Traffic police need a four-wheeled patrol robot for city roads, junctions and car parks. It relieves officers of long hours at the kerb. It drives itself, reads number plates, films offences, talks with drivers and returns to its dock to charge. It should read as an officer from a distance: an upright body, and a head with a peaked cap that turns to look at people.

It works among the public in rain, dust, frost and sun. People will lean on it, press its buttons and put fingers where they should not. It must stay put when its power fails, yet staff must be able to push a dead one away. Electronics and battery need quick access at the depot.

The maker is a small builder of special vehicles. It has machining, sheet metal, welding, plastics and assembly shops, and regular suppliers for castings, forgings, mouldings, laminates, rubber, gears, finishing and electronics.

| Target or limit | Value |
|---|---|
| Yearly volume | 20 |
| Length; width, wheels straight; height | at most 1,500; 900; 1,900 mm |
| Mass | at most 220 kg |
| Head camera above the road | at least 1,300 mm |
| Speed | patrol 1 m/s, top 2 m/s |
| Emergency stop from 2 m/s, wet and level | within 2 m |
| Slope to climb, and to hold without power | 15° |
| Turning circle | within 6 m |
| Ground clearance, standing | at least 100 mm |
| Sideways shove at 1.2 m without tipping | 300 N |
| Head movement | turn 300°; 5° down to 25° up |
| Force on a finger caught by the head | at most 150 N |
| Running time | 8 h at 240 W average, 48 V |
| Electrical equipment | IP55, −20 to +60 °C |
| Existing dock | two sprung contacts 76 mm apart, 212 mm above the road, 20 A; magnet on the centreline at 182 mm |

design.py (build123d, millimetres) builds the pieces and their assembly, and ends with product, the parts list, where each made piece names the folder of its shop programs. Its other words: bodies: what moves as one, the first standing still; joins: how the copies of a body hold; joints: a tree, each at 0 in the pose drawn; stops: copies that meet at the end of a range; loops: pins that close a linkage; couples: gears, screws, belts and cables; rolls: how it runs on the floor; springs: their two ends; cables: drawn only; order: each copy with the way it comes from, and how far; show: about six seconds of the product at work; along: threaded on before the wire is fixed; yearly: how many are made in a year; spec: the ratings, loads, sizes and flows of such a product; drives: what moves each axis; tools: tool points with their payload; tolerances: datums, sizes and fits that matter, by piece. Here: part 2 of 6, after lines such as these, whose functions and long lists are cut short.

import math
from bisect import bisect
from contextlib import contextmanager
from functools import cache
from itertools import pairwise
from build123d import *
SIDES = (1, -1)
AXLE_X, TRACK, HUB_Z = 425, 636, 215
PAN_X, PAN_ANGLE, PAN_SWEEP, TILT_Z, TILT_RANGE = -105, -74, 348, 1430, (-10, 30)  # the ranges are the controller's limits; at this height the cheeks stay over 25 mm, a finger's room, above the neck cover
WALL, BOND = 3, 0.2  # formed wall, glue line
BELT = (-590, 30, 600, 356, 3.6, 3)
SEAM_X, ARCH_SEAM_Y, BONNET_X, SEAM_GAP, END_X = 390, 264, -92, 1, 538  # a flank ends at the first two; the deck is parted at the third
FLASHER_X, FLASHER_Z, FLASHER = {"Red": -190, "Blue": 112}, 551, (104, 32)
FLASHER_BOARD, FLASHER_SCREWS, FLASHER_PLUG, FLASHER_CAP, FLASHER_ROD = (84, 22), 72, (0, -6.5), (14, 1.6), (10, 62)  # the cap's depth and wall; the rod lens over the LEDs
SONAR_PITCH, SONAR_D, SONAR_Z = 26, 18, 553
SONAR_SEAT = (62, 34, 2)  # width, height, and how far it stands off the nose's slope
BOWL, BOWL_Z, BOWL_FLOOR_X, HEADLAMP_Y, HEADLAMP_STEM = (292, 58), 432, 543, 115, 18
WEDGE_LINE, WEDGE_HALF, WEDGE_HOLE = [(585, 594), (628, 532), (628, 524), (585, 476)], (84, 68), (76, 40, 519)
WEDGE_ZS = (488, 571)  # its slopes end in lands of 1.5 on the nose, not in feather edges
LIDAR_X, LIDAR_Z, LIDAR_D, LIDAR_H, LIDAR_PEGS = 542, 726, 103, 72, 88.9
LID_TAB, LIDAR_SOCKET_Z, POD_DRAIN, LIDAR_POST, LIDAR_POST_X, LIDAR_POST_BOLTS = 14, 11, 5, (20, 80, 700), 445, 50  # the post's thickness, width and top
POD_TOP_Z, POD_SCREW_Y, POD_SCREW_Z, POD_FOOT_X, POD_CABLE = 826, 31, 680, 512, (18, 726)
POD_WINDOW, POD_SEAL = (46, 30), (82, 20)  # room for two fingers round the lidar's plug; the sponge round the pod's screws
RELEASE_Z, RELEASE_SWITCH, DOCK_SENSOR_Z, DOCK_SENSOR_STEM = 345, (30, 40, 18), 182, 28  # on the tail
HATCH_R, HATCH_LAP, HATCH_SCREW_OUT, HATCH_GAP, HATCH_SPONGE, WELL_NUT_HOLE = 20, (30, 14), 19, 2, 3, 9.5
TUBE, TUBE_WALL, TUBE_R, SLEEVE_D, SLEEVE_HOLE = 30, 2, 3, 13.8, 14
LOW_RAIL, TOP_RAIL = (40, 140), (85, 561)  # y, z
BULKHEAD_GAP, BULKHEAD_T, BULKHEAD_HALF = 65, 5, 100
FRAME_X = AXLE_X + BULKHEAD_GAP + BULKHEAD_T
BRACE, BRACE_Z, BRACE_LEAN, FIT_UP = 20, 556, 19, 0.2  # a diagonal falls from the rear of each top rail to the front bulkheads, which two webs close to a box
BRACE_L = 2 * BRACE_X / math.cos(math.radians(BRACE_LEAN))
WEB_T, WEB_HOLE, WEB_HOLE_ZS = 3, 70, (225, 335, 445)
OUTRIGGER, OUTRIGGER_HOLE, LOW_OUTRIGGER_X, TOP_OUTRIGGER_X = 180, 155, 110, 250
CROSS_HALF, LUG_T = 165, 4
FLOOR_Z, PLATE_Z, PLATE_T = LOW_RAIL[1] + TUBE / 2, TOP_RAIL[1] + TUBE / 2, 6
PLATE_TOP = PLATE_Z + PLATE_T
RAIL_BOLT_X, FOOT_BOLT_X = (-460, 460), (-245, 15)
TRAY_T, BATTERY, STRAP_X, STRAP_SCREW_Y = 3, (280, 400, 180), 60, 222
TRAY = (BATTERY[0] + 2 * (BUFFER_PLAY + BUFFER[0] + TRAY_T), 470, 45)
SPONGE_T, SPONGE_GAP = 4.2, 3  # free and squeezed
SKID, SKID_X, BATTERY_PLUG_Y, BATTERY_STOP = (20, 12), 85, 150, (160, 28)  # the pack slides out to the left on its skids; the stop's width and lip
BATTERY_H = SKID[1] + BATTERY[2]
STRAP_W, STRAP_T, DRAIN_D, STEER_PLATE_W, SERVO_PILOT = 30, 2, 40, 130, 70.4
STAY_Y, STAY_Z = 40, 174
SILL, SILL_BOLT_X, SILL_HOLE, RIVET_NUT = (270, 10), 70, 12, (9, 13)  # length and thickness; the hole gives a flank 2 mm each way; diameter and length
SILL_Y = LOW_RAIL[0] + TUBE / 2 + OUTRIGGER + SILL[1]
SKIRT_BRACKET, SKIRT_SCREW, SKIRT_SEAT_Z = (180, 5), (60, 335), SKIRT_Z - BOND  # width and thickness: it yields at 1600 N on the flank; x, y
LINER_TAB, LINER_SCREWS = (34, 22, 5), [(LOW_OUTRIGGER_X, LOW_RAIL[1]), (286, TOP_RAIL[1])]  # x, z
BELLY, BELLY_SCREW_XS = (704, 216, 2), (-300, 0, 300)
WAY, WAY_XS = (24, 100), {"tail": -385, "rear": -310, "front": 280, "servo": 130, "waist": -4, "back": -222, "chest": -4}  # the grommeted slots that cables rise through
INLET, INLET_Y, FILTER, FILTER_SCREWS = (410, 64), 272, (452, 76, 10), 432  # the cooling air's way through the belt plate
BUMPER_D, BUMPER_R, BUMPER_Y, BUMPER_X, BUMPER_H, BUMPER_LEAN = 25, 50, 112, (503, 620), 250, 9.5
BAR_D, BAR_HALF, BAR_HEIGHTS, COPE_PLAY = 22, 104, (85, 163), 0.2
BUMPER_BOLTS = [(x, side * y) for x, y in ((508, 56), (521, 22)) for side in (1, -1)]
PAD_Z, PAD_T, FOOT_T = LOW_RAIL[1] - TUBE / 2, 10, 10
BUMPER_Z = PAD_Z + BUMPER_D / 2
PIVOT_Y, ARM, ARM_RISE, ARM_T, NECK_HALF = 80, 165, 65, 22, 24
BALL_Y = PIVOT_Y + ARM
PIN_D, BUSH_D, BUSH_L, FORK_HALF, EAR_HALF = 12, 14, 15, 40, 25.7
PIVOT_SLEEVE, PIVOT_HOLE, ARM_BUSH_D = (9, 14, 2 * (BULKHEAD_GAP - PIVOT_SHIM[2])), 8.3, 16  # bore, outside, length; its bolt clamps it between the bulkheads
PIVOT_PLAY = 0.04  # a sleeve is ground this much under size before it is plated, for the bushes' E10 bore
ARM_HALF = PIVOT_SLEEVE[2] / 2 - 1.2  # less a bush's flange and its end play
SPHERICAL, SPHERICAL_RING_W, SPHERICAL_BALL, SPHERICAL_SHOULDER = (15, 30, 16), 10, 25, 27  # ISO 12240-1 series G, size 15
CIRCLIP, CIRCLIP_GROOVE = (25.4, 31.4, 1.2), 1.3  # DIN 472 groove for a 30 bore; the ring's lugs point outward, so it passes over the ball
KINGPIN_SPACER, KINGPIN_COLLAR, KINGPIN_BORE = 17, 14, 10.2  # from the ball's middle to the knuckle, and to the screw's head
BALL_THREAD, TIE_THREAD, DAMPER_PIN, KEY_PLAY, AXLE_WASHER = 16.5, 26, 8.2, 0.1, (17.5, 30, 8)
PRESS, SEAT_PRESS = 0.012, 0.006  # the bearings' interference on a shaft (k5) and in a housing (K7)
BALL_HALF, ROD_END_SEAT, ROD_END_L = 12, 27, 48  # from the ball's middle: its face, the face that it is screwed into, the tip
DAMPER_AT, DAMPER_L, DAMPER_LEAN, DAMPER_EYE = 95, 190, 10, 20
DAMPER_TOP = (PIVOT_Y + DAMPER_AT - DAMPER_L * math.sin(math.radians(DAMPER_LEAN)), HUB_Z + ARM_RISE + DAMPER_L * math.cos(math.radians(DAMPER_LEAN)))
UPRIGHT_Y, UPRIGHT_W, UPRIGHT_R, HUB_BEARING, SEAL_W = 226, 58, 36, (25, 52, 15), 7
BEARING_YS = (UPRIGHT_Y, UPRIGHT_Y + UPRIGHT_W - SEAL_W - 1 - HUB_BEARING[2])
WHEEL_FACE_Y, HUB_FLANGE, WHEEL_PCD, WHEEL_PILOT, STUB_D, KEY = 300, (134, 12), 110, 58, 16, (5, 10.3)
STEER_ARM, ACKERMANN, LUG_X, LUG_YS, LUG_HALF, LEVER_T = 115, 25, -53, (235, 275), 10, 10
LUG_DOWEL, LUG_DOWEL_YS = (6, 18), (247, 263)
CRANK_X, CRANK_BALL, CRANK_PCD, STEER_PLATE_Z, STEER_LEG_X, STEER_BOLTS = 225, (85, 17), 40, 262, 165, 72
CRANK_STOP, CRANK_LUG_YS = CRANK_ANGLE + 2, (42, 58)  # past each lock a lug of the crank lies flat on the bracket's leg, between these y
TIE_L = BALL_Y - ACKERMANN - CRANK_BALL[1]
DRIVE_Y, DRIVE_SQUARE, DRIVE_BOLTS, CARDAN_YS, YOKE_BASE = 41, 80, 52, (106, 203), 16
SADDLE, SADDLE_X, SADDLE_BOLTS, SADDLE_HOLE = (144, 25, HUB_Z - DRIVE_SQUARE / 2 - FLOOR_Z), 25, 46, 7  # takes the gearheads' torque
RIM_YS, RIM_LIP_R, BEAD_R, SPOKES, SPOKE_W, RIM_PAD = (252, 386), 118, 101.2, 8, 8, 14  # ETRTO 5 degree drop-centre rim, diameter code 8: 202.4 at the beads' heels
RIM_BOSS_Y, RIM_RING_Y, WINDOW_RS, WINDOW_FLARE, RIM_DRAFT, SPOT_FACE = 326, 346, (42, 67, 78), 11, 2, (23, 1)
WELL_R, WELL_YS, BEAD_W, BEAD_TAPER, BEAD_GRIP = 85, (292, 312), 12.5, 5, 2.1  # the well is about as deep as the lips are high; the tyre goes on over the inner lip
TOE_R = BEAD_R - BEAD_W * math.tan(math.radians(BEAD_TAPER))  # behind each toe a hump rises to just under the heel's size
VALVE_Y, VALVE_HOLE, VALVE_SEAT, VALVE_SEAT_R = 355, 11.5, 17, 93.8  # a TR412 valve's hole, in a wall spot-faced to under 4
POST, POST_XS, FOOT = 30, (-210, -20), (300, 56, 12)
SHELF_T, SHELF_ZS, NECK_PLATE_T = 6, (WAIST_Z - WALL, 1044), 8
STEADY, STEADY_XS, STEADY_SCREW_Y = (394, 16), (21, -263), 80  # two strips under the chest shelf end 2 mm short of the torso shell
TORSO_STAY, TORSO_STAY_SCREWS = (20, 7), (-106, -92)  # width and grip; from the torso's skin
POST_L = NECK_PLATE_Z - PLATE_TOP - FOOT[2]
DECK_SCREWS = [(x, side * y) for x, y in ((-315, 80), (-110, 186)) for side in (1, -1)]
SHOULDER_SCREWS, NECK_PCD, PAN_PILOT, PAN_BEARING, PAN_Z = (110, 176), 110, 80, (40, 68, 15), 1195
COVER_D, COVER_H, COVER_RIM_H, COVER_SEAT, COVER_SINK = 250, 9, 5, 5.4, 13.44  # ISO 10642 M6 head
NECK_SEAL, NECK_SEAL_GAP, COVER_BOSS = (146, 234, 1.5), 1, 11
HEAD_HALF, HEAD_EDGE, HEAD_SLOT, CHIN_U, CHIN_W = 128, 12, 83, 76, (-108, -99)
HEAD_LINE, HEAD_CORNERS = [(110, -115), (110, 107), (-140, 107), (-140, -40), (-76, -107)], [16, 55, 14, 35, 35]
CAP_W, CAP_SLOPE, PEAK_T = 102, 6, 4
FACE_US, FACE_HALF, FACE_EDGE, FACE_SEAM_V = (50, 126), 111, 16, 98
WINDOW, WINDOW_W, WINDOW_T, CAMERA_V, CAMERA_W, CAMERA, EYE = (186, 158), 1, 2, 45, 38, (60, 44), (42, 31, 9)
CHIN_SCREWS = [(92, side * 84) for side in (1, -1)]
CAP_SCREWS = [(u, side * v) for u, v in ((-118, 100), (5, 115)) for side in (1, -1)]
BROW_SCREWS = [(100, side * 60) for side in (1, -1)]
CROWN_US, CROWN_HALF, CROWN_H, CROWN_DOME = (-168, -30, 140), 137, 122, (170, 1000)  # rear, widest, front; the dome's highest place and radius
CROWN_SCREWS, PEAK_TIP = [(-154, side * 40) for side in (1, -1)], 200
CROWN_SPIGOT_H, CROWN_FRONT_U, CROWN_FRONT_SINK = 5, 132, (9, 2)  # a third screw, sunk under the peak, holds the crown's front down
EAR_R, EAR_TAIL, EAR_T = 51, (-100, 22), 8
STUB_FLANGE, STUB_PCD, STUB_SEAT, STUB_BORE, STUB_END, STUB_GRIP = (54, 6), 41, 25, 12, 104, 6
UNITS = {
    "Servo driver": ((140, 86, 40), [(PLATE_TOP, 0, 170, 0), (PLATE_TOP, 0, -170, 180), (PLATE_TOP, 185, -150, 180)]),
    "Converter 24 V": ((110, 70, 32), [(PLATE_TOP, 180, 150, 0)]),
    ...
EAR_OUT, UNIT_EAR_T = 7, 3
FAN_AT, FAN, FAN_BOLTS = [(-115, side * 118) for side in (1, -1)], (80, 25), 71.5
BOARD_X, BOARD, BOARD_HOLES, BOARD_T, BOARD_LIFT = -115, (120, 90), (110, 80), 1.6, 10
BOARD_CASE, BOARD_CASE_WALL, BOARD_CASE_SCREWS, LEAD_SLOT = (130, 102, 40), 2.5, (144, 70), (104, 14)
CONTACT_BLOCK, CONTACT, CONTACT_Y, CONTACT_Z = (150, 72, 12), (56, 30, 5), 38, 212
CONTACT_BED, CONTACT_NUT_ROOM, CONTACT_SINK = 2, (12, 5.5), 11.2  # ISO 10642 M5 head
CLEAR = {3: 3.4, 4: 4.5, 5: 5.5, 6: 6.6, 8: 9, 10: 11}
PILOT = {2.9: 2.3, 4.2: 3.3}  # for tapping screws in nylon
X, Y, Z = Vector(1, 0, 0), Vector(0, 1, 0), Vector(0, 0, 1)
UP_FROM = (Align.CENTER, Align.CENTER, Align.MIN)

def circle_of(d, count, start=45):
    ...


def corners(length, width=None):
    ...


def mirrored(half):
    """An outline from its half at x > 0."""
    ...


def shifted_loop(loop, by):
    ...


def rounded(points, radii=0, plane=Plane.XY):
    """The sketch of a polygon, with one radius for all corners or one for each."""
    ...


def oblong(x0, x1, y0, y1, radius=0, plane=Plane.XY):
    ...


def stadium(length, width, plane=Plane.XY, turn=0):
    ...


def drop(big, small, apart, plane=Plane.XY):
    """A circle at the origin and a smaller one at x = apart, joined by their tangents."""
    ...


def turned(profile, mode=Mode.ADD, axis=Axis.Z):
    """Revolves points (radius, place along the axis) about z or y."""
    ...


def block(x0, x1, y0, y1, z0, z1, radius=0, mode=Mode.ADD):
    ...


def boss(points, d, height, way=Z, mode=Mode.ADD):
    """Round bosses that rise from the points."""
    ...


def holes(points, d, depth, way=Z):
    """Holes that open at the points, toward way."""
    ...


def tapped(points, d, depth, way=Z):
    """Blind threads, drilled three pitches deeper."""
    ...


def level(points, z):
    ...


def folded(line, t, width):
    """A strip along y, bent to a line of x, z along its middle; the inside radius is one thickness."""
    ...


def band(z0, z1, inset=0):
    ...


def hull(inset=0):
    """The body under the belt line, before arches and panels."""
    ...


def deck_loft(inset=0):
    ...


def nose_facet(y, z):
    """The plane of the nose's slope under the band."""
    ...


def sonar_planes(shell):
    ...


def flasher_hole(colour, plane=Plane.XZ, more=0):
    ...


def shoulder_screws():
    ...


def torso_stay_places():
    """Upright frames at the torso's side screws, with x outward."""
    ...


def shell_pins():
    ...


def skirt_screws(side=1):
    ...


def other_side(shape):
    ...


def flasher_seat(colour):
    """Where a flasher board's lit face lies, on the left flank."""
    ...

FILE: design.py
def flasher_lens(colour):
    seat = flasher_seat(colour)
    screws = [seat + X * (side * FLASHER_SCREWS / 2) for side in SIDES]
    with BuildPart() as lens:
        extrude(flasher_hole(colour, Plane.XZ.offset(-seat.Y), 6), -30)
        add(band(500, 600, -BOND), mode=Mode.SUBTRACT)
        extrude(flasher_hole(colour, Plane.XZ.offset(-seat.Y), -2 * BOND), -30)
        add(band(500, 600, -3), mode=Mode.INTERSECT)
        extrude(flasher_hole(colour, Plane.XZ.offset(-seat.Y), -6), -10, mode=Mode.SUBTRACT)
        boss([seat + Vector(-FLASHER_ROD[1] / 2, 9, 0)], *FLASHER_ROD, X)
        boss(screws, 7, 11, Y)
        holes(screws, PILOT[2.9], 10, -Y)
    return lens.part


@cache
def make_red_lens():
    return flasher_lens("Red")


@cache
def make_blue_lens():
    return flasher_lens("Blue")


@cache
def make_flasher_cap():
    """Shuts the back of a lens; its rim and its lead lie in sealant."""
    (length, width), (depth, wall) = [size - 3 for size in FLASHER], FLASHER_CAP
    with BuildPart() as cap:
        extrude(stadium(length, width), -depth)
        extrude(stadium(length - 2 * wall, width - 2 * wall), wall - depth, mode=Mode.SUBTRACT)
        holes([(*FLASHER_PLUG, -depth)], 3.2, wall, -Z)
    return cap.part


@cache
def make_lamp_bowl():
    plane, (width, height) = Plane((BOWL_FLOOR_X, 0, BOWL_Z), Y, X), BOWL
    facet = nose_facet(0, BOWL_Z)
    with BuildPart() as bowl:
        extrude(stadium(width + 8, height + 8, plane), 70)
        split(bisect_by=facet.offset(BOND))
        extrude(stadium(width - 2 * BOND, height - 2 * BOND, plane.offset(-WALL)), 70)
        split(bisect_by=facet.offset(2), keep=Keep.BOTTOM)
        extrude(stadium(width - 5, height - 5, plane), 70, mode=Mode.SUBTRACT)
        holes([(BOWL_FLOOR_X, side * HEADLAMP_Y, BOWL_Z) for side in SIDES], CLEAR[10], WALL, X)
    return bowl.part


@cache
def make_left_sonar_seat():
    """A flat pad for a sensor, where the nose's slope runs into its corner."""
    (width, height, rise), plane = SONAR_SEAT, sonar_planes("Nose")[0]
    with BuildPart() as seat:
        extrude(oblong(-width / 2, width / 2, -height / 2, height / 2, 6, plane.offset(rise)), -24)
        chamfer(seat.faces().sort_by(Axis(plane.origin, plane.z_dir))[-1].edges(), 1)
        add(hull(-BOND), mode=Mode.SUBTRACT)
        holes([plane.from_local_coords((side * SONAR_PITCH / 2, 0, rise)) for side in SIDES], SONAR_D + 0.4, 24, plane.z_dir)
    return seat.part


@cache
def make_right_sonar_seat():
    return other_side(make_left_sonar_seat())


def wedge_underside():
    (x0, z0), (x1, z1) = WEDGE_LINE[2:]
    return Plane((x0 + (x1 - x0) * 0.36, 0, z0 + (z1 - z0) * 0.36), x_dir=Y, z_dir=(z0 - z1, 0, x1 - x0))


@cache
def make_camera_wedge():
    back, tip = WEDGE_LINE[0][0], WEDGE_LINE[1][0]
    z, (foot, top) = WEDGE_HOLE[2], WEDGE_ZS
    with BuildPart() as wedge:
        extrude(rounded(WEDGE_LINE, [0, 4, 4, 0], Plane.XZ), WEDGE_HALF[0], both=True)
        extrude(rounded([(back, -WEDGE_HALF[0]), (tip + 1, -WEDGE_HALF[1]), (tip + 1, WEDGE_HALF[1]), (back, WEDGE_HALF[0])], 0, Plane.XY.offset(foot)), top - foot, mode=Mode.INTERSECT)
        add(hull(-BOND), mode=Mode.SUBTRACT)
        extrude(oblong(-60, 60, z - 4, z + 22, 6, Plane.YZ.offset(back)), 30, mode=Mode.SUBTRACT)
        extrude(oblong(-35.2, 35.2, -13.2, 13.2, 4.2, wedge_underside()), -16, mode=Mode.SUBTRACT)
    return wedge.part


def pod_patch(height, more=0):
    """The room of the sponge round the pod's screws, to a height over the bonnet."""
    with BuildPart(mode=Mode.PRIVATE) as patch:
        extrude(stadium(*[size + more for size in POD_SEAL], Plane((POD_FOOT_X, 0, POD_SCREW_Z), Y, X)), -50)
        add(deck_loft(-height), mode=Mode.INTERSECT)
    return patch.part


@cache
def make_pod_seal():
    with BuildPart() as seal:
        add(pod_patch(HATCH_SPONGE))
        add(deck_loft(0), mode=Mode.SUBTRACT)
        holes([(POD_FOOT_X, side * POD_SCREW_Y, POD_SCREW_Z) for side in SIDES], 5, 50, X)
    return seal.part


@cache
def make_lidar_pod():
    cup_z, sill_z, brow_z, lintel = LIDAR_Z - 18, LIDAR_Z + 14, LIDAR_Z + 60, LIDAR_Z + 2 * LIDAR_SOCKET_Z
    back = [(415, cup_z), (415, 728), (472, POD_TOP_Z), (LIDAR_X, POD_TOP_Z), (LIDAR_X, cup_z)]
    with BuildPart() as pod:
        extrude(rounded(back, [0, 0, 8, 0, 0], Plane.XZ), 54, both=True)
        boss([(LIDAR_X, 0, brow_z)], 120, POD_TOP_Z - brow_z)
        boss([(LIDAR_X, 0, cup_z)], 130, sill_z - cup_z)
        block(440, POD_FOOT_X, -46, 46, 646, cup_z, 8)
        extrude(rounded([(484, sill_z), (498, brow_z), (620, brow_z), (620, sill_z)], 0, Plane.XZ), 70, both=True, mode=Mode.SUBTRACT)
        add(deck_loft(0), mode=Mode.SUBTRACT)
        add(pod_patch(HATCH_GAP, 2), mode=Mode.SUBTRACT)
        boss([(LIDAR_X, 0, LIDAR_Z)], LIDAR_D + 3, 100, mode=Mode.SUBTRACT)
        boss([(LIDAR_X, 0, LIDAR_Z + LIDAR_H)], 112, 30, mode=Mode.SUBTRACT)
        with Locations((LIDAR_X, 0, POD_TOP_Z)):
            add(revolve(rounded([(0, -6.8), (56, -6.8), (57, -7.8), (57, -12), (0, -12)], 0, Plane.XZ), Axis.Z, mode=Mode.PRIVATE), mode=Mode.SUBTRACT)  # the lid's catch
        boss([(LIDAR_X, side * LIDAR_PEGS / 2, LIDAR_Z) for side in SIDES], 3.7, 4)
        extrude(rounded([(400, 714), (476, 714), (482, 808), (471, 808), (428, 737), (400, 737)], 0, Plane.XZ), 48, both=True, mode=Mode.SUBTRACT)
        block(460, LIDAR_X - 46, -POD_WINDOW[0] / 2, POD_WINDOW[0] / 2, lintel - POD_WINDOW[1], lintel, mode=Mode.SUBTRACT)  # the lidar's M12 plug is undone through the pod's open back
        holes([(LIDAR_X + x, y, LIDAR_Z) for turn in (-60, 0, 60) for x, y in circle_of(LIDAR_D - 2.5, 1, turn)], POD_DRAIN, LIDAR_Z - cup_z)  # the cup's drains
        holes([(470, side * 49, 719) for side in SIDES], POD_DRAIN, 719 - cup_z)  # the hollow's drains
        holes([(LIDAR_X, 0, cup_z)], 16, LIDAR_Z - 6 - cup_z, -Z)
        holes([(LIDAR_X, 0, LIDAR_Z)], 6.8, 10)  # 1/4-20 tripod screw
        holes([(POD_FOOT_X, side * POD_SCREW_Y, POD_SCREW_Z) for side in SIDES], CLEAR[5], 50, X)
        holes([(POD_FOOT_X, side * POD_SCREW_Y, POD_SCREW_Z) for side in SIDES], 9.5, 8, X)
    return pod.part


@cache
def make_pod_lid():
    """A spigot takes knocks. In its gaps stand four sprung tabs: about 35 N puts the lid on, and 70 N pulls it off over their ramps."""
    with BuildPart() as tabs:
        turned([(54.4, 2), (54.4, -11), (55.4, -11), (56.6, -8.4), (56.6, -7.7), (55.8, -6.9), (55.8, 2)])
        with PolarLocations(0, 4), Locations((LID_TAB / 2, LID_TAB / 2, 0)):
            Box(60, 60, 30, align=(Align.MIN, Align.MIN, Align.CENTER), mode=Mode.SUBTRACT)
    with BuildPart() as lid:
        turned([(51, 2), (51, -5), (55, -5), (55.85, -4), (55.85, 2)])
        with PolarLocations(0, 2, angular_range=180):
            Box(130, LID_TAB + 3, 30, mode=Mode.SUBTRACT)
        add(tabs.part)
        turned([(0, 2), (57, 2), (57, 0), (60, 0), (60, 3.5), (58, 5), (0, 5)])
    return lid.part


@cache
def make_pod_backer():
    """Fills the room between the bonnet and the lidar post."""
    back, low, high = LIDAR_POST_X + LIDAR_POST[0] / 2, POD_SCREW_Z - 20, LIDAR_POST[2]
    with BuildPart() as backer:
        extrude(rounded([(back, high), (back, low + 3), (back + 2, low), (POD_FOOT_X, low), (POD_FOOT_X, high)], 0, Plane.XZ), LIDAR_POST[1] / 2, both=True)
        add(deck_loft(WALL + BOND), mode=Mode.INTERSECT)
        holes([(back, side * POD_SCREW_Y, POD_SCREW_Z) for side in SIDES], CLEAR[5], 50, -X)
    return backer.part


def lidar_post_bolts(x=0):
    return [(x, side * LIDAR_POST_BOLTS / 2) for side in SIDES]


@cache
def make_lidar_post():
    """Stands on the belt plate, and takes the pod's two screws."""
    t, width, top = LIDAR_POST
    with BuildPart() as post:
        Box(t, width, top - PLATE_TOP, align=UP_FROM)
        holes([(t / 2, side * POD_SCREW_Y, POD_SCREW_Z - PLATE_TOP) for side in SIDES], 5, t, X)
        tapped(level(lidar_post_bolts(), 0), 8, 17, -Z)
    return post.part


@cache
def make_contact_block():
    width, height, depth = CONTACT_BLOCK
    with BuildPart() as base:
        block(-width / 2, width / 2, STAY_Z - 12, STAY_Z - 12 + height, 0, depth, 8)
        for side in SIDES:
            block(side * CONTACT_Y - CONTACT[0] / 2 - 0.3, side * CONTACT_Y + CONTACT[0] / 2 + 0.3, CONTACT_Z - CONTACT[1] / 2 - 0.3, CONTACT_Z + CONTACT[1] / 2 + 0.3, depth - CONTACT_BED, depth, 5.3, Mode.SUBTRACT)
            holes([(side * CONTACT_Y, CONTACT_Z, depth - CONTACT_BED)], *CONTACT_NUT_ROOM)
        holes([(0, DOCK_SENSOR_Z, depth)], CLEAR[10], depth)
        holes([(side * y, z, depth) for side in SIDES for y, z in ((STAY_Y, STAY_Z), (CONTACT_Y, CONTACT_Z))], CLEAR[5], depth)
    return base.part


@cache
def make_contact_plate():
    length, width, t = CONTACT
    with BuildPart() as plate:
        block(-length / 2, length / 2, -width / 2, width / 2, 0, t, 5)
        with Locations((0, 0, t)):
            CounterSinkHole(CLEAR[5] / 2, CONTACT_SINK / 2, counter_sink_angle=90)
    return plate.part


# ======== Head
def cap_place():
    """The sloping plane on top of the head that the cap lies on."""
    return Pos(0, 0, CAP_W) * Rot(0, -CAP_SLOPE, 0)


def on_cap(points):
    return [Plane(cap_place()).from_local_coords(p) for p in points]


@cache
def head_form(inset):
    with BuildPart() as form:
        extrude(rounded(shifted_loop(HEAD_LINE, inset), [r - inset for r in HEAD_CORNERS], Plane.XZ), HEAD_HALF - inset, both=True)
        fillet([e for e in form.edges() if abs(e.center().Y) > HEAD_HALF - inset - 0.1], HEAD_EDGE - inset)
    return form.part


@cache
def make_head_shell():
    cap = Plane(cap_place())
    with BuildPart() as shell:
        add(head_form(0))
        add(head_form(WALL), mode=Mode.SUBTRACT)
        block(-112, 130, -HEAD_SLOT, HEAD_SLOT, -130, -60, mode=Mode.SUBTRACT)
        block(FACE_US[0] - 1, 130, -FACE_HALF - 0.5, FACE_HALF + 0.5, CHIN_W[1], 140, mode=Mode.SUBTRACT)
        block(CHIN_U, HEAD_LINE[0][0] - 1, -FACE_HALF - 5, FACE_HALF + 5, *CHIN_W)
        block(FACE_US[0] - 30, FACE_US[0], -FACE_HALF + 6, FACE_HALF - 6, 60, 140, mode=Mode.SUBTRACT)
        block(-110, 40, -FACE_HALF + 6, FACE_HALF - 6, 60, 140, mode=Mode.SUBTRACT)
        for (u, v), top in zip(CAP_SCREWS, on_cap(CAP_SCREWS)):
            block(max(u - 20, -138), u + 8 if u < 0 else FACE_US[0] - 1, *sorted((v - math.copysign(10, v), math.copysign(HEAD_HALF - 2, v))), top.Z - 18, top.Z + 2)
        add(head_form(0), mode=Mode.INTERSECT)
        split(bisect_by=cap, keep=Keep.BOTTOM)
        holes(on_cap(CAP_SCREWS), PILOT[4.2], 14, cap.z_dir)
        holes(level(CHIN_SCREWS, CHIN_W[1]), PILOT[4.2], 10)
        for side in SIDES:
            cradle, screws = STUB_END - STUB_FLANGE[1] + 1, [(u, side * HEAD_HALF, w) for u, w in circle_of(STUB_PCD, 4)]
            boss([(0, side * cradle, 0)], STUB_FLANGE[0] + 8, HEAD_HALF - 2 - cradle, Y * side)
            extrude(stadium(2 * STUB_FLANGE[0], STUB_FLANGE[0] + 0.3, Plane((0, side * STUB_END, STUB_FLANGE[0] / 2 - 0.15), Z, Y * -side)), STUB_FLANGE[1], mode=Mode.SUBTRACT)  # a stub's flange drops in from above
            holes([(0, side * HEAD_HALF, 0)], STUB_BORE, HEAD_HALF - STUB_END, Y * side)
            holes(screws, CLEAR[4], HEAD_HALF - STUB_END, Y * side)
            holes(screws, 8.5, HEAD_HALF - STUB_END - STUB_GRIP, Y * side)
    return shell.part


def camera_screws():
    return [(FACE_US[1] - u, side * CAMERA_V) for side in SIDES for u in (24, 56)]


@cache
def make_face():
    (back, front), cap = FACE_US, Plane(cap_place())
    shelf = CAMERA_W - CAMERA[1] / 2
    pane = lambda more, u: oblong(-WINDOW[0] / 2 - more, WINDOW[0] / 2 + more, WINDOW_W - WINDOW[1] / 2 - more, WINDOW_W + WINDOW[1] / 2 + more, 12 + more, Plane.YZ.offset(u))
    with BuildPart() as face:
        extrude(oblong(-FACE_HALF, FACE_HALF, CHIN_W[1], 160, FACE_EDGE + 2, Plane.YZ.offset(back)), front - back)
        fillet(face.faces().sort_by(Axis.X)[-1].edges(), FACE_EDGE)
        for side in SIDES:
            block(front - 2.2, front, side * FACE_SEAM_V - 1, side * FACE_SEAM_V + 1, CHIN_W[1], 160, mode=Mode.SUBTRACT)
        with BuildPart(mode=Mode.SUBTRACT) as room:
            extrude(oblong(WALL - FACE_HALF, FACE_HALF - WALL, CHIN_W[1] + WALL, 157, FACE_EDGE, Plane.YZ.offset(back)), front - back - 5)
            fillet(room.faces().sort_by(Axis.X)[-1].edges(), FACE_EDGE - 4)
        block(back + 8, front - 4, 2 - FACE_HALF, FACE_HALF - 2, shelf - 4, shelf, 12)
        for (u, v), top in zip(BROW_SCREWS, on_cap(BROW_SCREWS)):
            block(u - 20, front - 4, v - 7, v + 7, top.Z - 18, top.Z + 5)
        split(bisect_by=cap, keep=Keep.BOTTOM)
        extrude(pane(0.3, front), -WINDOW_T - BOND, mode=Mode.SUBTRACT)
        extrude(oblong(-76, 76, shelf, CAMERA_W + 17, 4, Plane.YZ.offset(front)), -6, mode=Mode.SUBTRACT)
        holes(level(CHIN_SCREWS, CHIN_W[1]), 4.8, WALL, -Z)
        holes(level(CHIN_SCREWS, shelf), 12, 4)  # for the driver
        holes(on_cap(BROW_SCREWS), PILOT[4.2], 14, cap.z_dir)
        holes(level(camera_screws(), shelf), CLEAR[4], 4)
        holes(level(camera_screws(), CHIN_W[1]), 8, 10, -Z)  # for the key
        block(back - 1, CHIN_U, -HEAD_SLOT, HEAD_SLOT, CHIN_W[1] - 1, CHIN_W[1] + 10, mode=Mode.SUBTRACT)
    return face.part


@cache
def make_window():
    with BuildPart() as window:
        block(-WINDOW[0] / 2, WINDOW[0] / 2, -WINDOW[1] / 2, WINDOW[1] / 2, 0, WINDOW_T, 12)
        with BuildSketch():
            with Locations([(side * CAMERA_V, CAMERA_W - WINDOW_W) for side in SIDES]):
                RectangleRounded(*EYE)
        extrude(amount=WINDOW_T, mode=Mode.SUBTRACT)
    return window.part


@cache
def make_eye_pane():
    width, height, corner = EYE
    with BuildPart() as pane:
        with BuildSketch():
            RectangleRounded(width - BOND, height - BOND, corner - BOND / 2)
        extrude(amount=WINDOW_T)
    return pane.part


@cache
def make_ear():
    tail, tail_r = EAR_TAIL
    with BuildPart() as ear:
        extrude(drop(EAR_R, tail_r, tail), EAR_T)
        fillet(ear.faces().sort_by(Axis.Z)[-1].edges(), 5)
        extrude(drop(EAR_R - 6, tail_r - 6, tail), EAR_T - 4, mode=Mode.SUBTRACT)
        extrude(ear_light(0.2), EAR_T, mode=Mode.SUBTRACT)
    return ear.part


def ear_light(more=0):
    """A disc with a tail."""
    with BuildSketch() as light:
        Circle(33 + more)
        add(drop(22 + more, 7 + more, -78))
    return light.face()


@cache
def make_ear_lens():
    with BuildPart() as lens:
        extrude(ear_light(), 5)
        extrude(ear_light(2), -1.2)
        holes([(0, 0, -1.2)], 52, 4, -Z)
        for r in (27.5, 33):  # the ring round the disc
            turned([(r - 0.8, 5), (r, 4), (r + 0.8, 5)], Mode.SUBTRACT)
    return lens.part


def crown_outline(inset, z=0):
    """A rectangle with well-rounded corners behind, half an ellipse in front."""
    (rear, widest, front), half = CROWN_US, CROWN_HALF - inset
    with BuildSketch() as outline:
        with Locations((widest, 0)):
            Ellipse(front - widest - inset, half)
            Rectangle(400, 400, align=(Align.MAX, Align.CENTER), mode=Mode.SUBTRACT)
        add(oblong(rear + inset, widest, -half, half, [70 - inset, 0, 0, 70 - inset]))
    return Pos(0, 0, z) * outline.face()


@cache
def crown_form(inset):
    summit, dome = CROWN_DOME
    with BuildPart() as form:
        extrude(crown_outline(inset), 2 * CROWN_H)
        with Locations((summit, 0, CROWN_H + 6 - dome)):
            Sphere(dome - inset, rotation=(90, 90, 0), mode=Mode.INTERSECT)
        fillet(form.faces().filter_by(GeomType.SPHERE).edges(), 26 - inset)
    return form.part


@cache
def make_crown():
    with BuildPart() as crown:
        add(crown_form(0))
        add(crown_form(2.5), mode=Mode.SUBTRACT)
        for u, v in CROWN_SCREWS:
            block(CROWN_US[0] + 1, u + 6, v - 6, v + 6, 0, 16)
        block(CROWN_FRONT_U - 6, CROWN_US[2] - 1, -6, 6, CROWN_SPIGOT_H, CROWN_SPIGOT_H + 16)
        holes([*level(CROWN_SCREWS, 0), (CROWN_FRONT_U, 0, CROWN_SPIGOT_H)], PILOT[4.2], 14, -Z)
    return crown.part


@cache
def make_peak():
    rear, half, top = CROWN_US[0], CROWN_HALF, PEAK_T + CROWN_SPIGOT_H
    with BuildPart() as peak:
        extrude(rounded([(rear, -half), (PEAK_TIP, -half - 10), (PEAK_TIP, half + 10), (rear, half)], [70, 130, 130, 70]), PEAK_T)
        extrude(crown_outline(2.8, PEAK_T), CROWN_SPIGOT_H)  # the crown's spigot
        extrude(crown_outline(5.5, PEAK_T), CROWN_SPIGOT_H, mode=Mode.SUBTRACT)
        block(CROWN_US[0], CROWN_US[0] + 10, -50, 50, PEAK_T, top, mode=Mode.SUBTRACT)
        block(CROWN_FRONT_U - 6, CROWN_US[2] - 4, -6, 6, PEAK_T, top)  # the front screw's boss leaves the spigot whole against the rain
        block(-95, 75, -85, 85, 0, PEAK_T, 40, Mode.SUBTRACT)
        holes(level(CAP_SCREWS + BROW_SCREWS + CROWN_SCREWS, PEAK_T), 4.8, PEAK_T)
        holes([(CROWN_FRONT_U, 0, top)], 4.8, top)
        holes([(CROWN_FRONT_U, 0, 0)], *CROWN_FRONT_SINK, -Z)
    return peak.part


@cache
def make_neck_cover():
    """Falls from the V-ring to its rim, with flush screws, so that no rain stands on it. Its bosses set the seal's squeeze."""
    r, (inner, outer) = COVER_D / 2, (NECK_SEAL[0] / 2 - 1, NECK_SEAL[1] / 2 + 1)
    screws = corners(*SHOULDER_SCREWS)
    with BuildPart() as cover:
        turned([(31, COVER_H), (38, COVER_H), (r - 6, COVER_RIM_H), (r, 2), (r, 0), (outer, 0), (outer, NECK_SEAL_GAP), (inner, NECK_SEAL_GAP), (inner, COVER_H - 4.5), (31, COVER_H - 2.5)])
        boss(level(screws, 0), COVER_BOSS, 2 * NECK_SEAL_GAP)
        with Locations(*level(screws, COVER_SEAT)):
            CounterSinkHole(CLEAR[6] / 2, COVER_SINK / 2, counter_sink_angle=90)
    return cover.part


@cache
def make_neck_seal():
    """Runs round the torso's neck hole and round each screw."""
    with BuildPart() as seal:
        add(make_ring(*NECK_SEAL))
        holes(level(corners(*SHOULDER_SCREWS), NECK_SEAL[2]), COVER_BOSS + 1, NECK_SEAL[2])
    return seal.part


# ======== Welded frame and bumper
def square_tube(size, length, start=0):
    """Along x."""
    half, plane = size / 2, Plane.YZ.offset(start)
    extrude(oblong(-half, half, -half, half, TUBE_R, plane), length)
    extrude(oblong(TUBE_WALL - half, half - TUBE_WALL, TUBE_WALL - half, half - TUBE_WALL, TUBE_R - TUBE_WALL, plane), length, mode=Mode.SUBTRACT)


@cache
def make_low_rail():
    with BuildPart() as rail:
        square_tube(TUBE, 2 * FRAME_X)
        holes([(FRAME_X + x, 0, -TUBE / 2) for x in BELLY_SCREW_XS], RIVET_NUT[0], TUBE_WALL, -Z)
    return rail.part


def belly_screws():
    return [(x, side * LOW_RAIL[0]) for x in BELLY_SCREW_XS for side in SIDES]


@cache
def make_belly_plate():
    length, width, t = BELLY
    with BuildPart() as plate:
        block(-length / 2, length / 2, -width / 2, width / 2, 0, t, 15)
        holes(level(belly_screws(), t), 8, t)
    return plate.part


def saddle_bolts():
    return [side * DRIVE_Y + way * SADDLE_BOLTS / 2 for side in SIDES for way in SIDES]


@cache
def make_drive_saddle():
    with BuildPart() as saddle:
        Box(*SADDLE)
        holes([(along, 0, SADDLE[2] / 2) for along in saddle_bolts()], SADDLE_HOLE, SADDLE[2])
    return saddle.part


@cache
def make_top_rail():
    with BuildPart() as rail:
        square_tube(TUBE, 2 * FRAME_X)
        holes([(FRAME_X + x, 0, TUBE / 2) for x in RAIL_BOLT_X + FOOT_BOLT_X], SLEEVE_HOLE, TUBE)
    return rail.part


@cache
def make_outrigger():
    with BuildPart() as tube:
        square_tube(TUBE, OUTRIGGER)
        holes([(OUTRIGGER_HOLE, 0, TUBE / 2)], SLEEVE_HOLE, TUBE)
    return tube.part


@cache
def make_crush_sleeve():
    """Keeps a bolt from squashing the tube; the welds fill its chamfers and are dressed flush."""
    with BuildPart() as sleeve:
        Cylinder(SLEEVE_D / 2, TUBE)
        chamfer(sleeve.edges().filter_by(GeomType.CIRCLE), 1.2)
        Hole(CLEAR[8] / 2)
    return sleeve.part


@cache
def make_cross_tube():
    with BuildPart() as tube:
        square_tube(TUBE, 2 * CROSS_HALF)
    return tube.part

@cache
def make_frame_brace():
    ahead = (Rot(0, -BRACE_LEAN, 0) * Pos(X)).position
    with BuildPart() as brace:
        square_tube(BRACE, BRACE_L + 2 * BRACE, -BRACE)
        split(bisect_by=Plane((0, 0, 0), z_dir=ahead))
        split(bisect_by=Plane((BRACE_L, 0, 0), z_dir=-ahead))
    return brace.part


@cache
def make_frame_web():
    """Drawn flat: along the robot in x, height along y. The cross tube lies in its notch."""
    half, notch, top = BULKHEAD_GAP - FIT_UP / 2, (TUBE + FIT_UP) / 2, TOP_RAIL[1] - TUBE / 2
    with BuildPart() as web:
        extrude(rounded(mirrored([(half, FLOOR_Z), (half, top), (notch, top), (notch, top - TUBE)]), 2), WEB_T)
        holes([(0, z, WEB_T) for z in WEB_HOLE_ZS], WEB_HOLE, WEB_T)
    return web.part


def drive_bolts():
    return [(side * DRIVE_Y + y, HUB_Z + z) for side in SIDES for y, z in corners(DRIVE_BOLTS)]


def bulkhead(sill):
    """Drawn flat: across the robot along x, height along y. The rails lie in its notches."""
    (low_y, _), (top_y, top_z), play = LOW_RAIL, TOP_RAIL, 0.2
    notch = (low_y - TUBE / 2 - play, low_y + TUBE / 2 + play)
    half = [(notch[0], PAD_Z), (notch[0], FLOOR_Z), (notch[1], FLOOR_Z), (notch[1], PAD_Z), (BULKHEAD_HALF, PAD_Z), (BULKHEAD_HALF, top_z - TUBE / 2), (top_y - TUBE / 2 - play, top_z - TUBE / 2), (top_y - TUBE / 2 - play, top_z + 8)]
    extrude(rounded(mirrored(half), [0, 0, 0, 0, 12, 0, 0, 4, 4, 0, 0, 12, 0, 0, 0, 0]), BULKHEAD_T)
    block(-68, 68, sill, 520, 0, BULKHEAD_T, 25, Mode.SUBTRACT)
    holes([(side * PIVOT_Y, HUB_Z + up * ARM_RISE, BULKHEAD_T) for side in SIDES for up in SIDES], PIVOT_HOLE, BULKHEAD_T)


@cache
def make_end_bulkhead():
    with BuildPart() as plate:
        bulkhead(315)
        holes(level(drive_bolts(), BULKHEAD_T), CLEAR[8], BULKHEAD_T)
        holes([(side * STAY_Y, STAY_Z, BULKHEAD_T) for side in SIDES], 5, BULKHEAD_T)
    return plate.part


@cache
def make_inner_bulkhead():
    half = DRIVE_Y + DRIVE_SQUARE / 2 + 3
    with BuildPart() as plate:
        bulkhead(330)
        block(-half, half, HUB_Z - DRIVE_SQUARE / 2 - 3, HUB_Z + DRIVE_SQUARE / 2 + 3, 0, BULKHEAD_T, 6, Mode.SUBTRACT)
    return plate.part


@cache
def make_damper_lug():
    with BuildPart() as lug:
        block(-14, 14, -14, TOP_RAIL[1] - TUBE / 2 - 10 - DAMPER_TOP[1], 0, LUG_T, [13, 13, 3, 3])
        holes([(0, 0, LUG_T)], 8.3, LUG_T)
    return lug.part


def bracket_fold():
    t, top = BULKHEAD_T, STEER_PLATE_Z + BULKHEAD_T / 2
    return [(STEER_LEG_X - t / 2, FLOOR_Z), (STEER_LEG_X - t / 2, top), (AXLE_X - BULKHEAD_GAP - t, top)], t, STEER_PLATE_W


@cache
def make_steering_bracket():
    t, top = BULKHEAD_T, STEER_PLATE_Z + BULKHEAD_T
    with BuildPart() as bracket:
        folded(*bracket_fold())
        holes([(CRANK_X, 0, top)], SERVO_PILOT, t)
        holes([(CRANK_X + x, y, top) for x, y in corners(STEER_BOLTS)], CLEAR[8], t)
    return bracket.part


def tray_bolts():
    return corners(2 * LOW_OUTRIGGER_X, 2 * (LOW_RAIL[0] + TUBE / 2 + OUTRIGGER_HOLE))


def tray_fold():
    (length, width, height), t = TRAY, TRAY_T
    return mirrored([((t - length) / 2, height), ((t - length) / 2, t / 2)]), t, width


@cache
def make_battery_tray():
    t = TRAY_T
    with BuildPart() as tray:
        folded(*tray_fold())
        holes(level(corners(2 * STRAP_X, 2 * STRAP_SCREW_Y), t), RIVET_NUT[0], t)
        holes(level(tray_bolts(), t), CLEAR[8], t)
        holes([(0, y, t) for y in (-130, 0, 130)], DRAIN_D, t)
    return tray.part


def strap_fold():
    """Its tip slips under the stop's lip, so that only its near end is screwed."""
    t = STRAP_T
    leg, foot, top = BATTERY[1] / 2 + 0.5 + t / 2, STRAP_SCREW_Y + 12, BATTERY_H + SPONGE_GAP + t / 2
    return [(5 - BATTERY[1] / 2, top), (leg, top), (leg, t / 2), (foot, t / 2)], t, STRAP_W


@cache
def make_battery_strap():
    t = STRAP_T
    with BuildPart() as strap:
        folded(*strap_fold())
        holes([(STRAP_SCREW_Y, 0, t)], CLEAR[6], t)
    return strap.part


def stop_fold():
    (width, lip), t = BATTERY_STOP, TRAY_T
    leg, foot, top = BATTERY[1] / 2 + t / 2, STRAP_SCREW_Y + 12, BATTERY_H + SPONGE_GAP + STRAP_T + t / 2
    return [(-foot, t / 2), (-leg, t / 2), (-leg, top), (lip - leg, top)], t, width


@cache
def make_battery_stop():
    with BuildPart() as stop:
        folded(*stop_fold())
        holes([(-STRAP_SCREW_Y, side * STRAP_X, TRAY_T) for side in SIDES], CLEAR[6], TRAY_T)
    return stop.part


@cache
def make_sill_bar():
    """Lies across the ends of two low outriggers; the liner frame's screw holes vent them."""
    length, t = SILL
    with BuildPart() as bar:
        block(-length / 2, length / 2, -TUBE / 2, TUBE / 2, 0, t, 5)
        for x, d in ((SILL_BOLT_X, 8), (LOW_OUTRIGGER_X, 6)):
            holes([(way * x, 0, t) for way in SIDES], d, t)
    return bar.part


@cache
def make_liner_tab():
    """Stands out from a top outrigger's side, which is x = 0."""
    length, width, t = LINER_TAB
    with BuildPart() as tab:
        block(0, length, -width / 2, width / 2, 0, t, [0, 6, 6, 0])
        holes([(LINER_SCREWS[1][0] - TOP_OUTRIGGER_X - TUBE / 2, 0, t)], 6, t)
    return tab.part


def skirt_fold():
    """From the sill bar out under the flank, whose foot stands on it; x is the distance from the robot's middle."""
    width, t = SKIRT_BRACKET
    return [(SILL_Y + t / 2, PAD_Z), (SILL_Y + t / 2, SKIRT_SEAT_Z - t / 2), (BELT[3] - 1, SKIRT_SEAT_Z - t / 2)], t, width


@cache
def make_skirt_bracket():
    t = SKIRT_BRACKET[1]
    with BuildPart() as bracket:
        folded(*skirt_fold())
        holes([(y, x, SKIRT_SEAT_Z) for x, y in skirt_screws()], 6, t)
        holes([(SILL_Y + t, way * SILL_BOLT_X, LOW_RAIL[1]) for way in SIDES], SILL_HOLE, t, X)
    return bracket.part


@cache
def make_bumper_pad():
    with BuildPart() as pad:
        block(FRAME_X, END_X - 5, -68, 68, 0, PAD_T, [0, 6, 6, 0])
        holes(level(BUMPER_BOLTS, PAD_T), 8, PAD_T)
    return pad.part


@cache
def make_bumper_foot():
    half = BUMPER_Y + 18
    with BuildPart() as foot:
        block(FRAME_X + 1, FRAME_X + 62, -half, half, 0, FOOT_T, 8)
        holes(level(BUMPER_BOLTS, FOOT_T), CLEAR[8], FOOT_T)
    return foot.part


def up_bumper(height, y=0):
    return Vector(BUMPER_X[1] + height * math.tan(math.radians(BUMPER_LEAN)), y, BUMPER_Z + height)


def bumper_corners():
    half = [Vector(BUMPER_X[0], -BUMPER_Y, BUMPER_Z), up_bumper(0, -BUMPER_Y), up_bumper(BUMPER_H, -BUMPER_Y)]
    return half + [Vector(p.X, -p.Y, p.Z) for p in half[::-1]]


@cache
def make_bumper_loop():
    with BuildPart() as loop:
        with BuildLine():
            FilletPolyline(*bumper_corners(), radius=BUMPER_R)
        with BuildSketch(Plane(bumper_corners()[0], Y, X)):
            Circle(BUMPER_D / 2)
            Circle(BUMPER_D / 2 - TUBE_WALL, mode=Mode.SUBTRACT)
        sweep()
    return loop.part


@cache
def make_bumper_bar():
    with BuildPart() as bar:
        boss([(-BAR_HALF, 0, 0)], BAR_D, 2 * BAR_HALF, X)
        boss([(-BUMPER_Y, 0, 0)], BAR_D - 2 * TUBE_WALL, 2 * BUMPER_Y, X, Mode.SUBTRACT)
        holes([(side * BUMPER_Y, 0, BAR_D) for side in SIDES], BUMPER_D + COPE_PLAY, 2 * BAR_D)  # coped to the loop
    return bar.part


# ======== Belt plate and torso frame
def unit_screws(name):
    """Of a cased unit, in its own frame."""
    length, width, _ = UNITS[name][0]
    return [(side * (length / 2 + EAR_OUT), 0) for side in SIDES] if width < 80 else corners(length + 2 * EAR_OUT, width - 24)


def unit_places(name):
    return [Pos(x, y, z) * Rot(0, 0, turn) for z, x, y, turn in UNITS[name][1]]


def unit_holes(z):
    places = [place * Pos(x, y) for name in UNITS for place in unit_places(name) for x, y in unit_screws(name)]
    return [(p.position.X, p.position.Y) for p in places if abs(p.position.Z - z) < 0.1]


def plate_bolts():
    ends = corners(2 * TOP_OUTRIGGER_X, 2 * (TOP_RAIL[0] + TUBE / 2 + OUTRIGGER_HOLE))
    return ends + [(x, side * TOP_RAIL[0]) for x in RAIL_BOLT_X for side in SIDES]


def foot_bolts():
    return [(x, side * TOP_RAIL[0]) for x in FOOT_BOLT_X for side in SIDES]


def board_posts():
    return [(BOARD_X + x, y) for x, y in corners(*BOARD_HOLES)]


def board_case_screws():
    return [(BOARD_X + x, y) for x, y in corners(*BOARD_CASE_SCREWS)]


def way_outline(x=0, more=0, z=0):
    length, width = WAY[0] / 2 + more, WAY[1] / 2 + more
    return oblong(x - length, x + length, -width, width, 10 + more, Plane.XY.offset(z))


def cable_ways(*names):
    extrude([way_outline(WAY_XS[name]) for name in names], PLATE_T, mode=Mode.SUBTRACT)


@cache
def make_belt_plate():
    t = PLATE_T
    with BuildPart() as plate:
        add(band(0, t, 9))
        cable_ways("tail", "rear", "front", "servo")
        for side in SIDES:
            block(-INLET[0] / 2, INLET[0] / 2, side * INLET_Y - INLET[1] / 2, side * INLET_Y + INLET[1] / 2, 0, t, 25, Mode.SUBTRACT)
        holes(level(plate_bolts() + foot_bolts() + lidar_post_bolts(LIDAR_POST_X), t), CLEAR[8], t)
        holes(level(shell_pins(), t), 6, t)
        holes(level(unit_holes(PLATE_TOP) + board_case_screws() + corners(FILTER_SCREWS, 2 * INLET_Y), t), 4, t)
        holes(level(board_posts(), t), 3, t)
    return plate.part


def posts():
    return [(x, side * TOP_RAIL[0]) for x in POST_XS for side in SIDES]


@cache
def make_torso_foot():
    length, width, t = FOOT
    middle = sum(FOOT_BOLT_X) / 2
    with BuildPart() as foot:
        block(middle - length / 2, middle + length / 2, -width / 2, width / 2, 0, t, 8)
        holes([(x, 0, t) for x in FOOT_BOLT_X], CLEAR[8], t)
        holes([(x, 0, t) for x in POST_XS], 12, t)  # vents the post
    return foot.part


@cache
def make_torso_post():
    with BuildPart() as post:
        square_tube(POST, POST_L)
    return post.part


def shelf(z, x0, x1, half, corner):
    block(x0, x1, -half, half, 0, SHELF_T, corner)
    for x, y in posts():
        block(x - POST / 2 - 0.15, x + POST / 2 + 0.15, y - POST / 2 - 0.15, y + POST / 2 + 0.15, 0, SHELF_T, 2, Mode.SUBTRACT)
    holes(level(unit_holes(z), SHELF_T), 4, SHELF_T)


@cache
def make_waist_shelf():
    with BuildPart() as plate:
        shelf(SHELF_ZS[0], -345, 138, 202, 130)
        cable_ways("waist", "back")
        holes(level(DECK_SCREWS, SHELF_T), 6, SHELF_T)
        holes(level(FAN_AT, SHELF_T), FAN[0] - 6, SHELF_T)
        holes([(x + u, y + v, SHELF_T) for x, y in FAN_AT for u, v in corners(FAN_BOLTS)[::3]], 4, SHELF_T)
    return plate.part


@cache
def make_chest_shelf():
    with BuildPart() as plate:
        shelf(SHELF_ZS[1], -288, 30, 162, 85)
        cable_ways("chest")
        holes([(x, side * STEADY_SCREW_Y, SHELF_T) for x in STEADY_XS for side in SIDES], 4, SHELF_T)
        holes(level([tuple((place * Pos(x, 0)).position)[:2] for place in torso_stay_places() for x in TORSO_STAY_SCREWS], SHELF_T), 4, SHELF_T)
    return plate.part


@cache
def make_shell_steady():
    with BuildPart() as strip:
        extrude(stadium(*STEADY, turn=90), SHELF_T)
        holes([(0, side * STEADY_SCREW_Y, SHELF_T) for side in SIDES], CLEAR[4], SHELF_T)
    return strip.part


@cache
def make_neck_plate():
    t = NECK_PLATE_T
    with BuildPart() as plate:
        block(POST_XS[0] - 24, POST_XS[1] + 21, -108, 108, 0, t, 18)
        holes([(PAN_X, 0, t)], PAN_PILOT + 0.3, t)
        holes([(PAN_X + x, y, t) for x, y in circle_of(NECK_PCD, 6, 0)], CLEAR[6], t)
        holes(level(shoulder_screws(), t), 6, t)
    return plate.part


# ======== Suspension, hubs and steering
def wishbone(tip, radii):
    """Pivots about x; y runs outward. The damper's eye stands in its slot."""
    eye, t = ARM_T / 2, ARM_T
    half = [(ARM_HALF, -eye), (ARM_HALF, 16), (NECK_HALF, DAMPER_AT - 18), *tip]
    turns = [0, 12, 20, *radii]
    extrude(rounded(mirrored(half), turns + turns[::-1], Plane.XY.offset(-t / 2)), t)
    extrude(rounded(mirrored([(40, -30), (40, 8), (8, 58)]), [0, 10, 7, 7, 10, 0]), t, both=True, mode=Mode.SUBTRACT)
    block(-DAMPER_EYE / 2 - 0.2, DAMPER_EYE / 2 + 0.2, DAMPER_AT - 20, DAMPER_AT + 20, -t, t, 5, Mode.SUBTRACT)
    holes([(ARM_HALF, 0, 0)], ARM_BUSH_D, 2 * ARM_HALF, X)
    holes([(NECK_HALF, DAMPER_AT, 0)], DAMPER_PIN, 2 * NECK_HALF, X)


@cache
def make_front_wishbone():
    """A spherical bearing goes into its eye from the knuckle's side, which is -z, so the robot's weight holds it on its shoulder."""
    r, shoulder, groove, ring, face = (SPHERICAL[1] - PRESS) / 2, SPHERICAL_SHOULDER / 2, CIRCLIP[1] / 2, SPHERICAL_RING_W / 2, ARM_T / 2
    with BuildPart() as seat:
        turned([(0, face), (shoulder, face), (shoulder, ring), (r, ring), (r, -ring), (groove, -ring), (groove, -ring - CIRCLIP_GROOVE), (r, -ring - CIRCLIP_GROOVE), (r, 0.5 - face), (r + 0.5, -face), (0, -face)])
    with BuildPart() as arm:
        wishbone([(NECK_HALF, ARM + NECK_HALF - 1)], [NECK_HALF - 1])
        add(Pos(0, ARM) * seat.part, mode=Mode.SUBTRACT)
    return arm.part


def kingpin_sleeve(end):
    """Its spigot is pressed into the ball; end: its outline beyond the ball's face."""
    r, bore, face = (SPHERICAL[0] + PRESS) / 2, KINGPIN_BORE / 2, SPHERICAL[2] / 2
    with BuildPart() as sleeve:
        turned([(bore, 0.5), (r - 0.5, 0.5), (r, 1), (r, face), (end[0][0], face), *end, (bore, end[-1][1])])
    return sleeve.part


@cache
def make_kingpin_spacer():
    return kingpin_sleeve([(9.25, KINGPIN_SPACER - 5), (12, KINGPIN_SPACER - 2), (12, KINGPIN_SPACER)])


@cache
def make_kingpin_collar():
    return kingpin_sleeve([(9.25, KINGPIN_COLLAR)])


@cache
def make_pivot_sleeve():
    bore, outside, length = PIVOT_SLEEVE
    r = (outside - PIVOT_PLAY) / 2
    with BuildPart() as sleeve:
        turned([(bore / 2, 0), (r - 0.3, 0), (r, 0.6), (r, length - 0.6), (r - 0.3, length), (bore / 2, length)])
    return sleeve.part


@cache
def make_rear_wishbone():
    gap, root = EAR_HALF + 1.3, ARM - 27
    with BuildPart() as arm:
        wishbone([(NECK_HALF, DAMPER_AT + 14), (FORK_HALF, root - 6), (FORK_HALF, ARM + ARM_T / 2), (gap, ARM + ARM_T / 2), (gap, root)], [7, 10, 0, 0, 6])
        holes([(FORK_HALF, ARM, 0)], PIN_D + 0.05, 2 * FORK_HALF, X)
    return arm.part


def upright(half_width, half_height):
    """Its axle is z, from the inner face outward; y is up. Both bearings seat against the middle rib."""
    block(-half_width, half_width, -half_height, half_height, 0, UPRIGHT_W, 3)
    Cylinder(UPRIGHT_R, UPRIGHT_W, align=UP_FROM)


def bearing_seats():
    _, outer, width = HUB_BEARING
    r, rib = (outer - SEAT_PRESS) / 2, BEARING_YS[1] - UPRIGHT_Y
    turned([(0, 0), (r + 0.5, 0), (r, 0.5), (r, width), (r - 3, width), (r - 3, rib), (r, rib), (r, UPRIGHT_W - 0.5), (r + 0.5, UPRIGHT_W), (0, UPRIGHT_W)], Mode.SUBTRACT)


def blend_into_barrel(part):
    """Rounds the inside corners that run along the axle."""
    fillet([e for e in part.edges().filter_by(Axis.Z) if abs(math.hypot(e.center().X, e.center().Y) - UPRIGHT_R) < 0.01 and min(abs(e.center().X), abs(e.center().Y)) > 1], 10.5)


@cache
def make_knuckle():
    half, ball = ARM_RISE - KINGPIN_SPACER, BALL_Y - UPRIGHT_Y
    with BuildPart() as knuckle:
        upright(15, half)
        block(LUG_X - 12, -UPRIGHT_R + 6, -LUG_HALF, LUG_HALF, 0, UPRIGHT_W, [3, 0, 0, 3])
        blend_into_barrel(knuckle)
        bearing_seats()
        for side in SIDES:
            tapped([(0, side * half, ball)], 10, BALL_THREAD, Y * side)
        holes([(LUG_X, LUG_HALF, y - UPRIGHT_Y) for y in LUG_YS], 8, 2 * LUG_HALF, Y)
        holes([(LUG_X, LUG_HALF, y - UPRIGHT_Y) for y in LUG_DOWEL_YS], LUG_DOWEL[0], 2 * LUG_HALF, Y)
    return knuckle.part


@cache
def make_rear_upright():
    with BuildPart() as carrier:
        upright(EAR_HALF, ARM_RISE + ARM_T / 2)
        blend_into_barrel(carrier)
        bearing_seats()
        holes([(EAR_HALF, side * ARM_RISE, BALL_Y - UPRIGHT_Y) for side in SIDES], BUSH_D, 2 * EAR_HALF, X)
    return carrier.part


@cache
def make_steering_arm():
    ball, (inner, outer) = (-STEER_ARM, BALL_Y - ACKERMANN), LUG_YS
    with BuildPart() as arm:
        extrude(rounded([(LUG_X + 7.5, inner - 9), (LUG_X + 7.5, outer + 9), (LUG_X - 11, outer + 9), (LUG_X - 26, inner + 7), (ball[0] - 13, ball[1] + 11), (ball[0] - 13, ball[1] - 15), (LUG_X - 30, ball[1] - 6)], [3, 3, 8, 15, 11, 11, 30]), LEVER_T)
        holes([(LUG_X, y, LEVER_T) for y in LUG_YS], 8.5, LEVER_T)
        holes([(LUG_X, y, LEVER_T) for y in LUG_DOWEL_YS], LUG_DOWEL[0], LEVER_T)
        holes([(*ball, LEVER_T)], 10, LEVER_T)
    return arm.part


@cache
def make_steering_crank():
    (reach, half), (inner, outer), leg = CRANK_BALL, CRANK_LUG_YS, CRANK_X - STEER_LEG_X
    with BuildPart() as crank:
        block(-32, reach + 14, -32, 32, 0, LEVER_T, [31, 14, 14, 31])
        for side in SIDES:  # the stop lugs
            extrude(Rot(0, 0, -side * CRANK_STOP) * rounded([(0, 0), (leg / 2, side * outer), (-leg, side * outer), (-leg, side * inner)], [0, 0, 3, 3]), LEVER_T)
        holes([(0, 0, LEVER_T)], 20.3, LEVER_T)
        holes(level(circle_of(CRANK_PCD, 4), LEVER_T), CLEAR[6], LEVER_T)
        holes([(reach, side * half, LEVER_T) for side in SIDES], 10, LEVER_T)
    return crank.part


def tie_rod_profile():
    length = TIE_L - 2 * ROD_END_SEAT
    return [(0, 0), (7.5, 0), (8, 0.5), (8, length - 0.5), (7.5, length), (0, length)]


@cache
def make_tie_rod():
    with BuildPart() as rod:
        turned(tie_rod_profile())
        tapped([(0, 0, TIE_L - 2 * ROD_END_SEAT)], 10, TIE_THREAD)
        tapped([(0, 0, 0)], 10, TIE_THREAD, -Z)
    return rod.part


def keyed_bore(z0, z1, play, mode=Mode.SUBTRACT):
    """A half shaft's 16 mm end with its 5 mm key, toward +x."""
    width, reach = KEY
    boss([(0, 0, z0)], STUB_D + play, z1 - z0, mode=mode)
    block(0, reach + play, -(width + play) / 2, (width + play) / 2, z0, z1, mode=mode)


@cache
def make_hub():
    """z is the distance from the robot's middle. Four M10 on a 110 circle, as on quad wheels."""
    r, (flange_d, flange_t), shoulder = (HUB_BEARING[0] + PRESS) / 2, HUB_FLANGE, BEARING_YS[1] + HUB_BEARING[2]
    start, back, face, pilot = UPRIGHT_Y + 1, WHEEL_FACE_Y - flange_t, WHEEL_FACE_Y, WHEEL_PILOT / 2 - 0.04
    with BuildPart() as hub:
        turned([(0, start), (r - 1, start), (r, start + 1), (r, shoulder), (16, shoulder), (16, back - 2), (18, back), (flange_d / 2 - 1, back), (flange_d / 2, back + 1), (flange_d / 2, face - 1), (flange_d / 2 - 1, face), (pilot, face), (pilot, face + 4), (pilot - 1, face + 5), (0, face + 5)])
        keyed_bore(start, face + 5, KEY_PLAY)
        holes(level(circle_of(WHEEL_PCD, 4), face), 10, flange_t)
    return hub.part


@cache
def make_bearing_spacer():
    length = BEARING_YS[1] - BEARING_YS[0] - HUB_BEARING[2]
    with BuildPart() as spacer:
        turned([(12.6, 0.4), (13, 0), (16, 0), (16, length), (13, length), (12.6, length - 0.4)])
    return spacer.part


# ======== Wheel: z is the distance from the robot's middle
def rim_lines():
    """The rim's section in three lines of radius and z: the tyre's side, the dish that shows, and the back."""
    (inner, outer), lip, bead, pilot = RIM_YS, RIM_LIP_R, BEAD_R, WHEEL_PILOT / 2
    seat = lambda z, way: [(bead, z), (TOE_R, z + way * BEAD_W), (bead, z + way * (BEAD_W + 2.5)), (TOE_R, z + way * (BEAD_W + 5))]
    well = [(WELL_R, WELL_YS[0]), (WELL_R, WELL_YS[1]), (91, RIM_RING_Y - 8), (97, RIM_RING_Y - 2), (97, VALVE_Y + 2)]
    barrel = [(lip, inner), (lip, inner + 5), *seat(inner + 7, 1), *well, *seat(outer - 8, -1)[::-1], (lip, outer - 6), (lip, outer)]
    dish = [(99, outer), (96, outer - 4), (90.6, VALVE_Y + 8), (90, RIM_RING_Y + 2), (86, RIM_RING_Y), (60, RIM_BOSS_Y + 4), (42, RIM_BOSS_Y), (pilot + 0.5, RIM_BOSS_Y), (pilot, RIM_BOSS_Y - 0.5), (pilot, WHEEL_FACE_Y + 1)]
    back = [(pilot + 1, WHEEL_FACE_Y), (70, WHEEL_FACE_Y), (73, WHEEL_FACE_Y + 4), (WELL_R - 6, WHEEL_FACE_Y + 4), (WELL_R - 5.5, WELL_YS[0] - 3), (93.5, inner + 22), (96, inner)]
    return barrel, dish, back


def rim_section():
    barrel, dish, back = rim_lines()
    side = [0, 0, 2.5, 0, 4, 0]
    return rounded(barrel + dish + back, [*side, 6, 6, 6, 0, 3, *side[::-1], *[0] * len(dish), 0, 0, 3, 3, 0, 0, 0], Plane.XZ)


def spoke_window(r0, r1, z, more=0):
    """The opening between two spokes, about +x."""
    half = math.pi / SPOKES
    edge = lambda r: half - math.asin((SPOKE_W / 2 - more) / r)
    point = lambda r, way: (r * math.cos(edge(r)), way * r * math.sin(edge(r)))
    face = Face(Wire([Edge.make_line(point(r0, -1), point(r1, -1)), Edge.make_three_point_arc(point(r1, -1), (r1, 0), point(r1, 1)), Edge.make_line(point(r1, 1), point(r0, 1)), Edge.make_three_point_arc(point(r0, 1), (r0, 0), point(r0, -1))]))
    return Pos(0, 0, z) * face.fillet_2d(5 + more, face.vertices())
